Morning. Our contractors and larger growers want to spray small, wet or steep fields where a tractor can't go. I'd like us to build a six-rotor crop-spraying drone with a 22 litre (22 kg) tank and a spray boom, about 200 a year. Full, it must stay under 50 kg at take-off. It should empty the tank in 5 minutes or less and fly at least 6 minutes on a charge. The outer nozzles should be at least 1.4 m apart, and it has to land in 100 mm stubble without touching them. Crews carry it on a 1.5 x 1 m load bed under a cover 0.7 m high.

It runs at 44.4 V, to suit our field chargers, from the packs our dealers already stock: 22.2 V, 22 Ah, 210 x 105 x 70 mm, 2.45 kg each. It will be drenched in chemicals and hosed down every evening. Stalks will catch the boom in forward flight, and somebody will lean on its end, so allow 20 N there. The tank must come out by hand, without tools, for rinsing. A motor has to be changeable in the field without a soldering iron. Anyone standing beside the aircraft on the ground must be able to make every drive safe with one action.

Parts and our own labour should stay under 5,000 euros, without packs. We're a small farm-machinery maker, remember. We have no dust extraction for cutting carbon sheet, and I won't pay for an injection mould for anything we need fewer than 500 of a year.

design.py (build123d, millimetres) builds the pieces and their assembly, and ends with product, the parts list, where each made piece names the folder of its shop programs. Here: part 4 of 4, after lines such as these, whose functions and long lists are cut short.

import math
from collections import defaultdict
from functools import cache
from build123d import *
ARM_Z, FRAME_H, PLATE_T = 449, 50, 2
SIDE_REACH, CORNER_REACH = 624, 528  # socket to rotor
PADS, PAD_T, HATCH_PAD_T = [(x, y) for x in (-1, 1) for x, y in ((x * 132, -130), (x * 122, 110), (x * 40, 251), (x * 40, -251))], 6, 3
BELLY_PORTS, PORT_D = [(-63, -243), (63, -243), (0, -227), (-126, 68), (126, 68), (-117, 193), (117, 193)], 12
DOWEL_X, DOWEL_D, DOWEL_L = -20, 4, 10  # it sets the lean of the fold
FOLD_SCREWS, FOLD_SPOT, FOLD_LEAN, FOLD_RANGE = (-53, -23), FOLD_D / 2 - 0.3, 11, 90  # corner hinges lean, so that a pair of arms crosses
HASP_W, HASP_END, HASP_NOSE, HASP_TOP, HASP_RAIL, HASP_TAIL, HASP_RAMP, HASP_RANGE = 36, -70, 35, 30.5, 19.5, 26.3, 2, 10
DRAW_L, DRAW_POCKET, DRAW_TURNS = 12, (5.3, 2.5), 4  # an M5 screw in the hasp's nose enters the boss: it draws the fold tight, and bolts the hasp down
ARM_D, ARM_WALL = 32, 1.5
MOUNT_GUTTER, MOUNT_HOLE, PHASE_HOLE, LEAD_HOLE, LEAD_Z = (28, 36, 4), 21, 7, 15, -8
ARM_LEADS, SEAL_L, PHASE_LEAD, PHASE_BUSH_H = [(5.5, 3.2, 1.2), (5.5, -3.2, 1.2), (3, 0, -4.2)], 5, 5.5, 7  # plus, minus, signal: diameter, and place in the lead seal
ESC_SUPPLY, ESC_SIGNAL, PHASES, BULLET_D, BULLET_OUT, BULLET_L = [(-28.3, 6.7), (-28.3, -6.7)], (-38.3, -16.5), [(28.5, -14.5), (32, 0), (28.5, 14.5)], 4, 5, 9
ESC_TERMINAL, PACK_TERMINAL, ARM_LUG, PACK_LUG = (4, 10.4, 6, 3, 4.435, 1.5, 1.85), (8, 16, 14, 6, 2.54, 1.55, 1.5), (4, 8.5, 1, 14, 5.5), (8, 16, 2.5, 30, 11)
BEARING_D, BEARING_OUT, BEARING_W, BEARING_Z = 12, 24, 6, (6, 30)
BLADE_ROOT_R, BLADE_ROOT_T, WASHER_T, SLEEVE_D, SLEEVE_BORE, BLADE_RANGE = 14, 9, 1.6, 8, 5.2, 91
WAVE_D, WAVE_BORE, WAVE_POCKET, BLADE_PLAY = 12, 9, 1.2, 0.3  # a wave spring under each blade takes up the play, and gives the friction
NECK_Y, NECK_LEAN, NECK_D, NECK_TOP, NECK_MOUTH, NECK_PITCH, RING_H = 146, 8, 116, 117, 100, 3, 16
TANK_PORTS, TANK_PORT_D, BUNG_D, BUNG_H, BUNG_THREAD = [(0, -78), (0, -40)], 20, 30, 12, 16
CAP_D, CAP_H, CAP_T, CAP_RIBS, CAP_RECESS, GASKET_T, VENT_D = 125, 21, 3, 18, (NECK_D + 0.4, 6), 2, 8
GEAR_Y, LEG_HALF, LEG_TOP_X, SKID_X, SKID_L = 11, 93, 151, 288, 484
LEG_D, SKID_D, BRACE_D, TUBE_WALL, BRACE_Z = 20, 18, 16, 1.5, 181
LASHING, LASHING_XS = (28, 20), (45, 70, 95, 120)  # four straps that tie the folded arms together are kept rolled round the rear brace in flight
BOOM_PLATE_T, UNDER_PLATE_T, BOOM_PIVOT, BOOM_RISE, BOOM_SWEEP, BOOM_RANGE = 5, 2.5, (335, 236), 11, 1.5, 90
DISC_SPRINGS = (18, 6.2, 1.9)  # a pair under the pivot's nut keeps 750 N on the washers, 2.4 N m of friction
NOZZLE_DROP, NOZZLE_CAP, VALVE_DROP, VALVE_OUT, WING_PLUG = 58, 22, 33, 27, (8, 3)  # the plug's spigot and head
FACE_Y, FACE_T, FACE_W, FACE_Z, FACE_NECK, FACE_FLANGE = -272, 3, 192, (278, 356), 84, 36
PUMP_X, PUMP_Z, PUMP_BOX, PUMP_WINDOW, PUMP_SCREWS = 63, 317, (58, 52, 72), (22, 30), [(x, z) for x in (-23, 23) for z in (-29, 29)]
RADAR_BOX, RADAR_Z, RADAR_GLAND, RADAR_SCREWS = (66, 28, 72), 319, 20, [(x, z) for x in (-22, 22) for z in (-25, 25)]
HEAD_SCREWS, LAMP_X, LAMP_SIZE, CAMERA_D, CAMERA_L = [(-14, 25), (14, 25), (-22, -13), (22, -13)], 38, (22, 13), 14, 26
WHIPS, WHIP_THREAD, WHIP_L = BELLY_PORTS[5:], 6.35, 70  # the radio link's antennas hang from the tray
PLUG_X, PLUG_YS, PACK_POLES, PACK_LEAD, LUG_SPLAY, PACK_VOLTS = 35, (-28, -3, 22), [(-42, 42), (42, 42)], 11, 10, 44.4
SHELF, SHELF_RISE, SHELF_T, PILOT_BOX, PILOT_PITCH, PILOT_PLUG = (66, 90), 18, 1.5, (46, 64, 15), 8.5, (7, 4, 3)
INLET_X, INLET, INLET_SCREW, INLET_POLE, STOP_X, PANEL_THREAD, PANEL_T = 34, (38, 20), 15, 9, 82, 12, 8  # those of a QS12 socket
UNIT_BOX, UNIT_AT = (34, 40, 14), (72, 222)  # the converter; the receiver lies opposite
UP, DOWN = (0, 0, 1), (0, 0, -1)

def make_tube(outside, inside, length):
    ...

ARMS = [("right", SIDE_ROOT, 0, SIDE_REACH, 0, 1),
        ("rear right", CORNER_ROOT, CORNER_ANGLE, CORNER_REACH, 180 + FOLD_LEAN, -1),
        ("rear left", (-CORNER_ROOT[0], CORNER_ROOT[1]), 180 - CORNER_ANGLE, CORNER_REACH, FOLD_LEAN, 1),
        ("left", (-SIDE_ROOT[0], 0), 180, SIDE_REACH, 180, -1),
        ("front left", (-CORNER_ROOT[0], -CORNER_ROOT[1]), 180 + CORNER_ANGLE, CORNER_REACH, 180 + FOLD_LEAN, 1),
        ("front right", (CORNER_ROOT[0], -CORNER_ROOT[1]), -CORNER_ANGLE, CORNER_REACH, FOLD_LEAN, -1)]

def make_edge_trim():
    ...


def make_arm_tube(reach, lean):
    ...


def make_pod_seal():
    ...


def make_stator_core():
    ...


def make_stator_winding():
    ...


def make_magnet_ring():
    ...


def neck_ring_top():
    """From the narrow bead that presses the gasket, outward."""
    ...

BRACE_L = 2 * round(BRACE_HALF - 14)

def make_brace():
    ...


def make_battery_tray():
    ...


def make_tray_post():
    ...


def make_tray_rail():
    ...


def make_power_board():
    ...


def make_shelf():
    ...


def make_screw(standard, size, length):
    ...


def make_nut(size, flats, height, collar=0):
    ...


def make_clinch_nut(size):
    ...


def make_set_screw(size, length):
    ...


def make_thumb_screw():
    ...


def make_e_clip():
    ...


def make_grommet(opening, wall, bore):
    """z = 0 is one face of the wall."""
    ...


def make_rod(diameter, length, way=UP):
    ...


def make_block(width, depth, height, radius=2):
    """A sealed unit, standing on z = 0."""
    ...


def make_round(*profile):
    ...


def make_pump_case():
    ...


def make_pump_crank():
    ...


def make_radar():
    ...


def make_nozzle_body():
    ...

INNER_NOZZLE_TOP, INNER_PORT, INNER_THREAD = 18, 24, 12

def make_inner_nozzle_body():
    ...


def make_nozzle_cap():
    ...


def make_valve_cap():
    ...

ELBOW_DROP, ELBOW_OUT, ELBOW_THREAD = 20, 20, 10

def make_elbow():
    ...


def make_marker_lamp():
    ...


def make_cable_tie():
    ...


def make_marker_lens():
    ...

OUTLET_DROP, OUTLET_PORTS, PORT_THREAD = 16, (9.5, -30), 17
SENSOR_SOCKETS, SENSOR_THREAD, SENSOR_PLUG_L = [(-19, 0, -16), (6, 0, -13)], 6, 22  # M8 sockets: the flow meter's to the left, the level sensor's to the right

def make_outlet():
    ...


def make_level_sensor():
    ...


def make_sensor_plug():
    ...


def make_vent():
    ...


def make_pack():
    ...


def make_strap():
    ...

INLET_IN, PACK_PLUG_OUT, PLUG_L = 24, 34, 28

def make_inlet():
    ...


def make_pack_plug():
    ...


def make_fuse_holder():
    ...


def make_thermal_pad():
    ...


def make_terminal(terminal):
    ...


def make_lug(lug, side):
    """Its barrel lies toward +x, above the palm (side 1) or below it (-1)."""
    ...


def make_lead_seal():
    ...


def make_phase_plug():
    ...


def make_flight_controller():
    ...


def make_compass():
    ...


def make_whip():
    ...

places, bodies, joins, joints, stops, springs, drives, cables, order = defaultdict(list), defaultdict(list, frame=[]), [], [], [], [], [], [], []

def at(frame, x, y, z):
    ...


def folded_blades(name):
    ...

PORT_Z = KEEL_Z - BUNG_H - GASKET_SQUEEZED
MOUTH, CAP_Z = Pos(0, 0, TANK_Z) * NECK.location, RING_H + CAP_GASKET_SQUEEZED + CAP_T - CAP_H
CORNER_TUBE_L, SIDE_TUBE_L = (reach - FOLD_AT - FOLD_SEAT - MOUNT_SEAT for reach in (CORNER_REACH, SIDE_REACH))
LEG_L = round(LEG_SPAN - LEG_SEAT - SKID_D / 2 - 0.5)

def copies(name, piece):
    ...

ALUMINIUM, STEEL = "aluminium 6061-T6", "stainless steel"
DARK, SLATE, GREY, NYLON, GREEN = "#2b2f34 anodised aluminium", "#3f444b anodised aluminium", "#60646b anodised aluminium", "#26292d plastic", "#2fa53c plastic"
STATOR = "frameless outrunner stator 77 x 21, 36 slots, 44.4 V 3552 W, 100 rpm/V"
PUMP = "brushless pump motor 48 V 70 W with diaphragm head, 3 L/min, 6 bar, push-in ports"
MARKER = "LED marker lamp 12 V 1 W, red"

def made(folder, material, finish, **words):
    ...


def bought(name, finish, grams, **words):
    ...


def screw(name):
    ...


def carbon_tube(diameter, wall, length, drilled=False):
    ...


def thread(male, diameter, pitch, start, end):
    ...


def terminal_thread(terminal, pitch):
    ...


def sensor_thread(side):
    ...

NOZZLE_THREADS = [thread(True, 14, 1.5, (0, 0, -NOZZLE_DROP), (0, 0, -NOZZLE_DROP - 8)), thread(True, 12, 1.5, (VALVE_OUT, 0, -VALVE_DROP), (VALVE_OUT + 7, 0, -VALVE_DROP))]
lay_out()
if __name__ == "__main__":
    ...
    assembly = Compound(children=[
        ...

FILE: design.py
        *copies("Battery tray", make_battery_tray()),  # Battery tray
        *copies("Tray post", make_tray_post()),  # Tray post
        *copies("Tray rail", make_tray_rail()),  # Tray rail
        *copies("Power board", make_power_board()),  # Power board
        *copies("Shelf", make_shelf()),  # Shelf
        *copies("Arm tube", make_arm_tube(CORNER_REACH, FOLD_LEAN)),  # Arm tube
        *copies("Long arm tube", make_arm_tube(SIDE_REACH, 0)),  # Long arm tube
        *copies("Leg", make_tube(LEG_D, LEG_D - 2 * TUBE_WALL, LEG_L)),  # Leg
        *copies("Skid", make_tube(SKID_D, SKID_D - 2 * TUBE_WALL, SKID_L)),  # Skid
        *copies("Brace", make_brace()),  # Brace
        *copies("Stator core", make_stator_core()),  # Stator core
        *copies("Stator winding", make_stator_winding()),  # Stator winding
        *copies("Magnet ring", make_magnet_ring()),  # Magnet ring
        *copies("Bearing outer ring", make_tube(BEARING_OUT, 16.2, BEARING_W)),  # Bearing outer ring
        *copies("Bearing inner ring", make_tube(15.8, BEARING_D, BEARING_W)),  # Bearing inner ring
        *copies("Thermal pad", make_thermal_pad()),  # Thermal pad
        *copies("Pod seal", make_pod_seal()),  # Pod seal
        *copies("Phase plug", make_phase_plug()),  # Phase plug
        *copies("Phase socket", make_tube(BULLET_OUT, BULLET_D, BULLET_L)),  # Phase socket
        *copies("Arm terminal", make_terminal(ESC_TERMINAL)),  # Arm terminal
        *copies("Arm lug", make_lug(ARM_LUG, -1)),  # Arm lug
        *copies("Pack terminal", make_terminal(PACK_TERMINAL)),  # Pack terminal
        *copies("Pack lug", make_lug(PACK_LUG, 1)),  # Pack lug
        *copies("Pump", make_pump_case()),  # Pump
        *copies("Pump crank", make_pump_crank()),  # Pump crank
        *copies("Radar", make_radar()),  # Radar
        *copies("Camera", make_round((0, -CAMERA_L), (CAMERA_D / 2, -CAMERA_L), (CAMERA_D / 2, 0), (8, 0), (8, 5), (5, 5), (5, 9), (3.5, 9), (3.5, 8), (0, 8.6))),  # Camera
        *copies("Head lamp", make_block(*LAMP_SIZE, 5.5, 1.2)),  # Head lamp
        *copies("Antenna", make_round((0, -8), (2.5, -8), (2.5, 0), (32, 0), (33, 6), (34, 6), (33, 16, 6), (0, 19))),  # Antenna
        *copies("Flight controller", make_flight_controller()),  # Flight controller
        *copies("Converter", make_block(*UNIT_BOX)),  # Converter
        *copies("Receiver", make_block(*UNIT_BOX)),  # Receiver
        *copies("Compass", make_compass()),  # Compass
        *copies("Link antenna", make_whip()),  # Link antenna
        *copies("Antenna nut", make_nut(WHIP_THREAD, 8, 2)),  # Antenna nut
        *copies("Fuse holder", make_fuse_holder()),  # Fuse holder
        *copies("Arm plug", make_block(PLUG_L, 21, 11)),  # Arm plug
        *copies("Pack socket", make_inlet()),  # Pack socket
        *copies("Pack plug", make_pack_plug()),  # Pack plug
        *copies("Status lamp", make_round((0, -16), (PANEL_THREAD / 2, -16), (PANEL_THREAD / 2, 0), (9.4, 0), (9.4, 2), (7, 2), (6, 6, 3), (0, 7))),  # Status lamp
        *copies("Stop switch", make_round((0, -26), (5, -26), (5, -18), (PANEL_THREAD / 2, -18), (PANEL_THREAD / 2, 0), (8, 0), (8, 3), (5, 3), (5, 8), (11, 8), (11, 14, 3), (0, 15))),  # Stop switch
        *copies("Grommet", make_grommet(PORT_D, PLATE_T, 6.6)),  # Grommet
        *copies("Nose grommet", make_grommet(PORT_D, FACE_T, 6.6)),  # Nose grommet
        *copies("Lead seal", make_lead_seal()),  # Lead seal
        *copies("Phase bush", make_tube(PHASE_HOLE + 0.2, PHASE_LEAD, PHASE_BUSH_H)),  # Phase bush
        *copies("Edge trim", make_edge_trim()),  # Edge trim
        *copies("Panel nut", make_nut(PANEL_THREAD, 15, 3)),  # Panel nut
        *copies("Battery pack", make_pack()),  # Battery pack
        *copies("Battery strap", make_strap()),  # Battery strap
        *copies("Transport strap", make_tube(LASHING[0], BRACE_D, LASHING[1])),  # Transport strap
        *copies("Nozzle body", make_nozzle_body()),  # Nozzle body
        *copies("Inner nozzle body", make_inner_nozzle_body()),  # Inner nozzle body
        *copies("Nozzle cap", make_nozzle_cap()),  # Nozzle cap
        *copies("Valve cap", make_valve_cap()),  # Valve cap
        *copies("Hose elbow", make_elbow()),  # Hose elbow
        *copies("Marker lamp", make_marker_lamp()),  # Marker lamp
        *copies("Marker lens", make_marker_lens()),  # Marker lens
        *copies("Cable tie", make_cable_tie()),  # Cable tie
        *copies("Outlet", make_outlet()),  # Outlet
        *copies("Level sensor", make_level_sensor()),  # Level sensor
        *copies("Sensor plug", make_sensor_plug()),  # Sensor plug
        *copies("Vent", make_vent()),  # Vent
        *copies("Shelf spacer", make_tube(6, 3.2, SHELF_RISE)),  # Shelf spacer
        *copies("Tank pad", make_rod(20, PAD_T, DOWN)),  # Tank pad
        *copies("Hatch pad", make_rod(20, HATCH_PAD_T, DOWN)),  # Hatch pad
        *copies("Dowel", make_rod(DOWEL_D, DOWEL_L)),  # Dowel
        *copies("E-clip", make_e_clip()),  # E-clip
        *copies("Clinch nut M3", make_clinch_nut(3)),  # Clinch nut M3
        *copies("Clinch nut M4", make_clinch_nut(4)),  # Clinch nut M4
        *copies("Standoff", make_tube(4.2, 3, 8)),  # Standoff
        *copies("Wave spring", make_tube(WAVE_D, WAVE_BORE, WAVE_POCKET + BLADE_PLAY)),  # Wave spring
        *copies("Disc springs", make_tube(*DISC_SPRINGS)),  # Disc springs
        *copies("Nylon washer M6", make_tube(18, 6.4, WASHER_T)),  # Nylon washer M6
        *copies("Nylon washer M8", make_tube(16, 8.4, WASHER_T)),  # Nylon washer M8
        *copies("Lock nut M5", make_nut(5, 8, 4.7, 6.2)),  # Lock nut M5
        *copies("Lock nut M6", make_nut(6, 10, 5.2, 7)),  # Lock nut M6
        *copies("Tapping screw", make_screw("TAPPING", 2.9, 9.5)),  # Tapping screw
        *copies("Draw screw", make_set_screw(5, DRAW_L)),  # Draw screw
        *copies("Thumb screw", make_thumb_screw()),  # Thumb screw
        *copies("Button screw M3x5", make_screw("ISO7380", 3, 5)),  # Button screw M3x5
        *copies("Button screw M3x6", make_screw("ISO7380", 3, 6)),  # Button screw M3x6
        *copies("Button screw M3x8", make_screw("ISO7380", 3, 8)),  # Button screw M3x8
        *copies("Button screw M3x10", make_screw("ISO7380", 3, 10)),  # Button screw M3x10
        *copies("Button screw M4x6", make_screw("ISO7380", 4, 6)),  # Button screw M4x6
        *copies("Button screw M4x8", make_screw("ISO7380", 4, 8)),  # Button screw M4x8
        *copies("Button screw M4x10", make_screw("ISO7380", 4, 10)),  # Button screw M4x10
        *copies("Button screw M4x12", make_screw("ISO7380", 4, 12)),  # Button screw M4x12
        *copies("Button screw M5x8", make_screw("ISO7380", 5, 8)),  # Button screw M5x8
        *copies("Button screw M5x40", make_screw("ISO7380", 5, 40)),  # Button screw M5x40
        *copies("Button screw M6x45", make_screw("ISO7380", 6, 45)),  # Button screw M6x45
        *copies("Button screw M8x12", make_screw("ISO7380", 8, 12)),  # Button screw M8x12
        *copies("Cap screw M3x8", make_screw("ISO4762", 3, 8)),  # Cap screw M3x8
        *copies("Cap screw M3x10", make_screw("ISO4762", 3, 10)),  # Cap screw M3x10
        *copies("Cap screw M3x12", make_screw("ISO4762", 3, 12)),  # Cap screw M3x12
        *copies("Cap screw M3x25", make_screw("ISO4762", 3, 25)),  # Cap screw M3x25
        *copies("Cap screw M4x20", make_screw("ISO4762", 4, 20)),  # Cap screw M4x20
        *copies("Cap screw M5x16", make_screw("ISO4762", 5, 16)),  # Cap screw M5x16
        *copies("Cap screw M5x30", make_screw("ISO4762", 5, 30)),  # Cap screw M5x30
        *copies("Countersunk screw M4x16", make_screw("ISO10642", 4, 16)),  # Countersunk screw M4x16
        *copies("Countersunk screw M5x25", make_screw("ISO10642", 5, 25)),  # Countersunk screw M5x25
    ])

    names = [arm[0] for arm in ARMS]
    blades_in = {joint: angle for name in names for joint, angle in folded_blades(name).items()}
    hasps, draw_screws = ([f"{name} {joint}" for name in names] for joint in ("hasp", "draw screw"))
    corner_folds, side_folds = ([f"{arm[0]} fold" for arm in ARMS if arm[3] == reach] for reach in (CORNER_REACH, SIDE_REACH))
    product = {
        "name": "Six-rotor crop sprayer, 22 L",
        "yearly": 200,
        "pieces": {
            "Bottom plate": made("bottom_plate", ALUMINIUM, DARK),
            "Top plate": made("top_plate", ALUMINIUM, DARK),
            "Hatch": made("hatch", ALUMINIUM, DARK),
            "Hatch gasket": made("hatch_gasket", "foam", "black rubber"),
            "Bulkhead": made("bulkhead", "foam", "black rubber"),
            "Side member": made("side_member", ALUMINIUM, GREY),
            "Cross beam": made("cross_beam", ALUMINIUM, GREY),
            "Nose band": made("nose_band", "PA12", "#60646b paint"),
            "Tail band": made("tail_band", "PA12", "#60646b paint"),
            "Keeper": made("keeper", ALUMINIUM, DARK),
            "Mast": made("mast", ALUMINIUM, DARK),
            "Arm socket": made("arm_socket", ALUMINIUM, SLATE),
            "Root tube": made("root_tube", ALUMINIUM, SLATE),
            "Corner root tube": made("corner_root_tube", ALUMINIUM, SLATE),
            "Fold root": made("fold_root", ALUMINIUM, DARK),
            "Fold tip": made("fold_tip", ALUMINIUM, DARK),
            "Hasp": made("hasp", ALUMINIUM, DARK),
            "Hinge pin": made("hinge_pin", "stainless steel 420", STEEL),
            "Hasp pin": made("hasp_pin", "stainless steel 420", STEEL),
            "Hasp spring": made("hasp_spring", "stainless steel 304", STEEL),
            "Motor mount": made("motor_mount", "aluminium A356", "#2b2f34 paint"),
            "Pod cover": made("pod_cover", "PC", "#34383b plastic"),
            "Front pod cover": made("pod_cover", "PC", "#c99a2a plastic"),
            "Pod lens": made("pod_lens", "PC", "clear green"),
            "Front pod lens": made("pod_lens", "PC", "clear red"),
            "Speed controller": made("speed_controller", "FR4", "green plastic"),
            "Motor base": made("motor_base", ALUMINIUM, DARK),
            "Bell": made("bell", ALUMINIUM, DARK),
            "Motor shaft": made("motor_shaft", "stainless steel 420", STEEL),
            "Bearing spacer": made("bearing_spacer", ALUMINIUM, "aluminium"),
            "Inner spacer": made("inner_spacer", "stainless steel 303", STEEL),
            "Shaft collar": made("shaft_collar", "stainless steel 303", STEEL),
            "Retainer": made("retainer", "stainless steel 303", STEEL),
            "Hub bar": made("hub_bar", "aluminium 7075-T6", DARK),
            "Hub plate": made("hub_plate", "aluminium 7075-T6", DARK),
            "Blade sleeve": made("blade_sleeve", "stainless steel 303", STEEL),
            "Blade bush": made("blade_bush", "stainless steel 303", STEEL),
            "Blade CCW": made("blade_ccw", "PA6-GF30", "#4b525e plastic"),
            "Blade CW": made("blade_cw", "PA6-GF30", "#4b525e plastic"),
            "Tank": made("tank", "PP", "#dfb52a plastic"),
            "Neck ring": made("neck_ring", "PP", "#dfb52a plastic", threads=[thread(True, NECK_D, NECK_PITCH, (0, 0, 0), (0, 0, neck_ring_top()[-1][1]))]),
            "Bung": made("bung", "PP", "#dfb52a plastic"),
            "Cap": made("cap", "PP", "#a52f4a plastic", threads=[thread(False, NECK_D, NECK_PITCH, (0, 0, 0), (0, 0, CAP_H - CAP_T - CAP_RECESS[1]))]),
            "Cap gasket": made("cap_gasket", "foam", "black rubber"),
            "Port gasket": made("port_gasket", "rubber EPDM", "black rubber"),
            "Leg socket": made("leg_socket", ALUMINIUM, DARK),
            "Leg clamp": made("leg_clamp", ALUMINIUM, "aluminium"),
            "Skid tee": made("skid_tee", "PA6-GF30", NYLON),
            "Brace tee": made("brace_tee", "PA6-GF30", NYLON),
            "Brace tee back": made("brace_tee_back", "PA6-GF30", NYLON),
            "Skid sleeve": made("skid_sleeve", "foam", "#30353a plastic"),
            "Skid cap": made("skid_cap", "PA6", NYLON),
            "Boom plate": made("boom_plate", "aluminium 5052-H32", DARK),
            "Boom under plate": made("boom_under_plate", "aluminium 5052-H32", DARK),
            "Boom spacer": made("boom_spacer", ALUMINIUM, DARK),
            "Wing root": made("wing_root", ALUMINIUM, DARK),
            "Wing tube": made("wing_tube", "stainless steel 316", "#3f444b paint"),
            "Wing plug": made("wing_plug", "stainless steel 316", "#2b2f34 paint"),
            "Pump plate": made("pump_plate", "aluminium 5052-H32", DARK),
            "Camera housing": made("camera_housing", "PA12", "#33363b paint"),
            "Battery tray": made("battery_tray", "aluminium 5052-H32", DARK),
            "Tray post": made("tray_post", ALUMINIUM, SLATE),
            "Tray rail": made("tray_rail", ALUMINIUM, GREY),
            "Power board": made("power_board", "FR4", "green plastic"),
            "Shelf": made("shelf", ALUMINIUM, DARK),
            "Arm tube": carbon_tube(ARM_D, ARM_WALL, CORNER_TUBE_L, drilled=True),
            "Long arm tube": carbon_tube(ARM_D, ARM_WALL, SIDE_TUBE_L, drilled=True),
            "Leg": carbon_tube(LEG_D, TUBE_WALL, LEG_L),
            "Skid": carbon_tube(SKID_D, TUBE_WALL, SKID_L),
            "Brace": carbon_tube(BRACE_D, TUBE_WALL, BRACE_L, drilled=True),
            "Stator core": bought(STATOR, "steel", 190),
            "Stator winding": bought(STATOR, "copper", 115),
            "Magnet ring": bought("frameless outrunner rotor ring 83.5 x 23, 42 magnets N45SH", "steel", 108),
            "Bearing outer ring": {"bought": "BEARING 6901"},
            "Bearing inner ring": {"bought": "BEARING 6901"},
            "Thermal pad": bought("self-adhesive insulating thermal pad 44 x 44 x 1.25, 3 W/mK", "blue rubber", 5, material="silicone"),
            "Pod seal": bought("foam-in-place polyurethane gasket compound", "black rubber", 0.2, material="foam"),
            "Phase plug": bought("gold bullet plug 4 mm, 90 A", "brass", 1.5),
            "Phase socket": bought("gold bullet board socket 4 mm, 90 A", "brass", 0.6),
            "Arm terminal": bought("solder-in screw terminal M4, 9 pins, 85 A", "steel", 5, threads=[terminal_thread(ESC_TERMINAL, 0.7)]),
            "Arm lug": bought("crimp ring lug M4 for 6 mm2, with heat-shrink sleeve", "steel", 1.5),
            "Pack terminal": bought("press-fit screw terminal M8, 36 pins, 350 A", "steel", 26, threads=[terminal_thread(PACK_TERMINAL, 1.25)]),
            "Pack lug": bought("crimp ring lug M8 for 35 mm2, with heat-shrink sleeve", "steel", 12),
            "Pump": bought(PUMP, NYLON, 290, threads=[thread(False, 4, 0.7, (x, 0, z), (x, 10, z)) for x, z in PUMP_SCREWS]),
            "Pump crank": bought(PUMP, "brass", 90),
            "Radar": bought("obstacle radar 24 GHz, 12 V 2 W, CAN", "#484c52 plastic", 110, threads=[thread(False, 3, 0.5, (x, 0, z), (x, -8, z)) for x, z in RADAR_SCREWS]),
            "Camera": bought("bullet camera 12 V 1 W", "black plastic", 16),
            "Head lamp": bought("LED lamp module 12 V 2 W, white", "#c9cbe0 plastic", 5),
            "Antenna": bought("RTK satellite antenna with receiver, 5 V 0.5 W", "#33363b plastic", 75, threads=[thread(True, 5, 0.8, (0, 0, 0), (0, 0, -8))]),
            "Flight controller": bought("flight controller 12 V 5 W, with CAN, ten outputs and keyed plugs", "#b02020 plastic", 85),
            "Converter": bought("step-down converter 60 V to 12 V 5 A, short-circuit proof", "black plastic", 45),
            "Receiver": bought("radio and video link 2.4 GHz for handset and stop button, 12 V 3 W, with two coaxial sockets", "black plastic", 50),
            "Compass": bought("sealed compass module 12 V 0.3 W, CAN, with two keyed sockets and locating pegs", "black plastic", 8),
            "Link antenna": bought("bulkhead whip antenna 2.4 GHz, SMA", "black plastic", 9, threads=[thread(True, WHIP_THREAD, 0.7, (0, 0, 0), (0, 0, 9))]),
            "Antenna nut": bought("SMA nut 1/4-36", "brass", 0.5, threads=[thread(False, WHIP_THREAD, 0.7, (0, 0, 0), (0, 0, 2))]),
            "Fuse holder": bought("covered fuse holder with M8 studs, and MEGA fuse 58 V 250 A", "black plastic", 75),
            "Arm plug": bought("XT90PW plug and board socket, keyed, 90 A", "yellow plastic", 16),
            "Pack socket": bought("QS12 panel socket for 35 mm2, 250 A, 500 A peak", "black plastic", 42),
            "Pack plug": bought("QS12 anti-spark plug for 35 mm2, keyed, 250 A, 500 A peak", "black plastic", 48),
            "Status lamp": bought("LED status lamp 12 mm, 12 V 1 W", "green plastic", 8, threads=[thread(True, PANEL_THREAD, 1, (0, 0, 0), (0, 0, -16))]),
            "Stop switch": bought("emergency stop switch 12 mm, 24 V 3 A", "red plastic", 18, threads=[thread(True, PANEL_THREAD, 1, (0, 0, 0), (0, 0, -18))]),
            "Grommet": bought("split cable grommet for a 12 mm hole in 2 mm sheet", "black rubber", 0.5, material="rubber"),
            "Nose grommet": bought("split cable grommet for a 12 mm hole in 3 mm sheet", "black rubber", 0.5, material="rubber"),
            "Lead seal": bought("split three-hole cable seal 16 x 5, for 5.5, 5.5 and 3 mm", "black rubber", 0.8, material="rubber EPDM"),
            "Phase bush": bought("silicone sealing sleeve 7 x 5.5 x 7", "black rubber", 0.2, material="silicone"),
            "Edge trim": bought("adhesive-lined rubber edge trim for 2 mm sheet, 900 long", "black rubber", 25, material="rubber EPDM"),

            "Panel nut": bought("panel nut M12 x 1", "chrome", 2, threads=[thread(False, PANEL_THREAD, 1, (0, 0, 0), (0, 0, 3))]),
            "Battery pack": bought("lithium polymer pack 6S 22.2 V 22 Ah 25C, with protection and thermistor", "#1c1e21 plastic", 2450),
            "Battery strap": bought("hook-and-loop battery strap 25 x 450", "black fabric", 14, material="fabric", flexible=True),
            "Transport strap": bought("hook-and-loop transport strap 20 x 300", "black fabric", 6, material="fabric", flexible=True),
            "Nozzle body": bought("wet-boom nozzle body for 16 mm tube, with clamp and anti-drip valve", "#5b5d66 plastic", 32, threads=NOZZLE_THREADS),
            "Inner nozzle body": bought("in-line nozzle body with two 8 mm push-in sockets and anti-drip valve", "#5b5d66 plastic", 28, threads=NOZZLE_THREADS + [thread(False, 5, 0.8, (0, 0, INNER_NOZZLE_TOP), (0, 0, INNER_NOZZLE_TOP - INNER_THREAD))]),
            "Nozzle cap": bought("nozzle cap with flat-fan tip 110-015 and filter", GREEN, 5, threads=[thread(False, 14, 1.5, (0, 0, 0), (0, 0, -9))]),
            "Valve cap": bought("anti-drip valve cap with spring and diaphragm, 0.7 bar", GREEN, 4, threads=[thread(False, 12, 1.5, (0, 0, 0), (0, 0, 8))]),
            "Hose elbow": bought("push-in swivel elbow M8 with seal, for 8 mm hose", "#5b5d66 plastic", 8, threads=[thread(True, 8, 1.25, (0, 0, 0), (0, 0, ELBOW_THREAD))]),
            "Marker lamp": bought(MARKER, "black plastic", 14),
            "Marker lens": bought(MARKER, "#d23a55 plastic", 6),
            "Cable tie": bought("cable tie 3.6 x 100", "black plastic", 0.5, material="PA6", flexible=True),
            "Outlet": bought("swivel tank outlet M16 with strainer, flow meter 12 V and two 12 mm push-in sockets", "black plastic", 45, threads=[thread(True, BUNG_THREAD, 2, (0, 0, 0), (0, 0, PORT_THREAD)), sensor_thread(-1)]),
            "Level sensor": bought("liquid level sensor M16, 12 V", "black plastic", 20, threads=[thread(True, BUNG_THREAD, 2, (0, 0, 0), (0, 0, PORT_THREAD)), sensor_thread(1)]),
            "Sensor plug": bought("sealed sensor plug M8, keyed", "black plastic", 4, threads=[thread(False, 8, 1, (0, 0, 0), (0, 0, SENSOR_THREAD + 0.5))]),
            "Vent": bought("push-in tank breather valve for an 8 mm hole, EPDM", "#a9c3d6 rubber", 2, material="rubber EPDM"),
            "Shelf spacer": bought("nylon spacer 3.2 x 6 x 18", "white plastic", 0.5),
            "Tank pad": {"bought": "FOOT 20x6"},
            "Hatch pad": {"bought": "FOOT 20x3"},
            "Dowel": {"bought": "ISO2338 4x10"},
            "E-clip": {"bought": "DIN6799 4"},
            "Clinch nut M3": {"bought": "CLINCH M3"},
            "Clinch nut M4": {"bought": "CLINCH M4"},
            "Standoff": {"bought": "STANDOFF M3x8"},
            "Wave spring": bought("stainless crest-to-crest wave spring 12 x 9, free length 4.3, 20 N at 1.5", STEEL, 0.2),
            "Disc springs": bought("pair of stainless disc springs 18 x 6.2 x 0.7, free length 2.8, 750 N at 1.9", STEEL, 2.5),
            "Nylon washer M6": bought("nylon washer DIN 9021, 6.4 x 18 x 1.6", NYLON, 0.4, material="PA6"),
            "Nylon washer M8": {"bought": "NYLON M8", "finish": NYLON},
            "Lock nut M5": {"bought": "ISO7040 M5"},
            "Lock nut M6": {"bought": "ISO7040 M6"},
            "Tapping screw": screw("TAPPING 2.9x9.5"),
            "Draw screw": {"bought": "ISO4026 M5x12", "finish": STEEL},  # with a nylon locking patch
            "Thumb screw": bought("stainless knurled thumb screw DIN 653 M4 x 6", STEEL, 6, threads=[thread(True, 4, 0.7, (0, 0, 0), (0, 0, -6))]),
            "Button screw M3x5": screw("ISO7380 M3x5"),
            "Button screw M3x6": screw("ISO7380 M3x6"),
            "Button screw M3x8": screw("ISO7380 M3x8"),
            "Button screw M3x10": screw("ISO7380 M3x10"),
            "Button screw M4x6": screw("ISO7380 M4x6"),
            "Button screw M4x8": screw("ISO7380 M4x8"),
            "Button screw M4x10": screw("ISO7380 M4x10"),
            "Button screw M4x12": screw("ISO7380 M4x12"),
            "Button screw M5x8": screw("ISO7380 M5x8"),
            "Button screw M5x40": screw("ISO7380 M5x40"),
            "Button screw M6x45": screw("ISO7380 M6x45"),
            "Button screw M8x12": screw("ISO7380 M8x12"),
            "Cap screw M3x8": screw("ISO4762 M3x8"),
            "Cap screw M3x10": screw("ISO4762 M3x10"),
            "Cap screw M3x12": screw("ISO4762 M3x12"),
            "Cap screw M3x25": screw("ISO4762 M3x25"),
            "Cap screw M4x20": screw("ISO4762 M4x20"),
            "Cap screw M5x16": screw("ISO4762 M5x16"),
            "Cap screw M5x30": screw("ISO4762 M5x30"),
            "Countersunk screw M4x16": screw("ISO10642 M4x16"),
            "Countersunk screw M5x25": screw("ISO10642 M5x25"),
        },
        "bodies": bodies,
        "joins": joins,
        "joints": joints,
        "stops": stops,
        "springs": springs,
        "drives": drives,
        "tools": [{"on": "Tank-1", "at": [0, -37, 470], "payload_kg": 22}],  # the middle of the liquid
        "balances": True,
        # Pack rail: two 6S 22 Ah packs, put in series by the 250 A fuse, 44.4 V; 125 A in hover, 350 A at full thrust, where the flight controller caps it (the fuse holds that for two minutes; more than 250 A is allowed for 30 seconds in any two minutes);
        #   35 mm2 silicone leads through the 250 A anti-spark plugs in the tail to the M8 terminals of the power board.
        #   Each motor: its speed controller in the pod, by an 80 A fuse of its own, an XT90 plug (red on its plus) and two 6 mm2 leads through the arm, and three phase plugs; sensorless, no brake.
        #   The controller measures its current and temperature, limits the current to 80 A, cuts a stalled rotor, and reports both, from which the flight controller counts the charge and caps the total.
        #   Each pump: its own built-in driver, 1.6 A, by a 3 A fuse and a 4.5 mm lead (supply and throttle) along the side channel.
        # 12 V rail: the converter, 5 A, behind a 3 A fuse on the power board, to the flight controller, which passes it on to receiver, camera and head lamps, radar, flow meter, level sensor,
        #   status lamp, boom lamps and (at 5 V) the antenna, each by its own lead; the radar's CAN lead passes through the compass. Two coaxial leads run from the receiver to the link antennas under the tray.
        # Drive enable, 12 V 1 mA: from the flight controller through the stop switch into the six 3 mm signal leads (enable, throttle, telemetry, ground) and to the power board.
        #   It switches on each speed controller's own 12 V for gate drivers and arm lamp, and the two transistors that pass the pumps' throttles, so the stop switch stops every drive.
        #   That switch makes the aircraft safe on the ground; while the rotors turn, the handset's kill switch, the radio stop button at the landing spot (heeded only on the ground), or a lost link after landing, makes the flight controller drop the same line.
        #   A 2.5 mm lead joins flight controller and power board: pack voltage, enable, the two pump throttles, ground.
        # Liquid: strainer and flow meter, 12 mm hoses to the pumps, 8 mm hoses through the inner nozzles to the wings; each ends in a push-in socket
        "cables": cables,
        "order": order,
        "show": [{"move": {**blades_in, **dict.fromkeys(draw_screws, 360 * DRAW_TURNS)}, "seconds": 0.4},
                 {"move": {"left wing": BOOM_RANGE, "right wing": BOOM_RANGE, **dict.fromkeys(hasps, HASP_RANGE)}, "seconds": 0.4},
                 {"move": dict.fromkeys(corner_folds, FOLD_RANGE), "seconds": 0.6},
                 {"move": dict.fromkeys(side_folds, FOLD_RANGE), "seconds": 0.6},
                 {"move": dict.fromkeys(side_folds, 0), "seconds": 0.5},
                 {"move": dict.fromkeys([*corner_folds, "left wing", "right wing"], 0), "seconds": 0.6},
                 {"move": dict.fromkeys([*blades_in, *hasps], 0), "seconds": 0.4},
                 {"move": dict.fromkeys(draw_screws, 0), "seconds": 0.2},
                 {"light": True, "seconds": 0.2},
                 {"move": {drive["joint"]: 1440 for drive in drives}, "seconds": 3, "steady": True}],
        "spec": {"grams": 23000, "size": [None, None, 628], "volts": PACK_VOLTS,
                 "flows": [{"of": "water", "bar": 0.04, "in": at(MOUTH, 0, 0, 0), "out": [OUTLET_PORTS[0], TANK_PORTS[0][1] + OUTLET_PORTS[1] + 2, PORT_Z - OUTLET_DROP], "bore": 4},
                           *({"of": "water", "bar": 6, "in": at(elbow, 2 - ELBOW_OUT, 0, -ELBOW_DROP), "out": at(nozzle, 0, 0, -NOZZLE_DROP - 6), "bore": 3}
                             for elbow, nozzle in zip(places["Hose elbow"], places["Nozzle body"][2::3]))],
                 "loads": [{"in": "Tank-1", "bar": 0.04}, {"in": "Cap-1", "bar": 0.04},  # vented, so only the liquid's head
                           *({"on": f"Hub bar-{k}", "newtons": 150, "way": list(UP)} for k in (1, 2))]},  # full thrust
    }
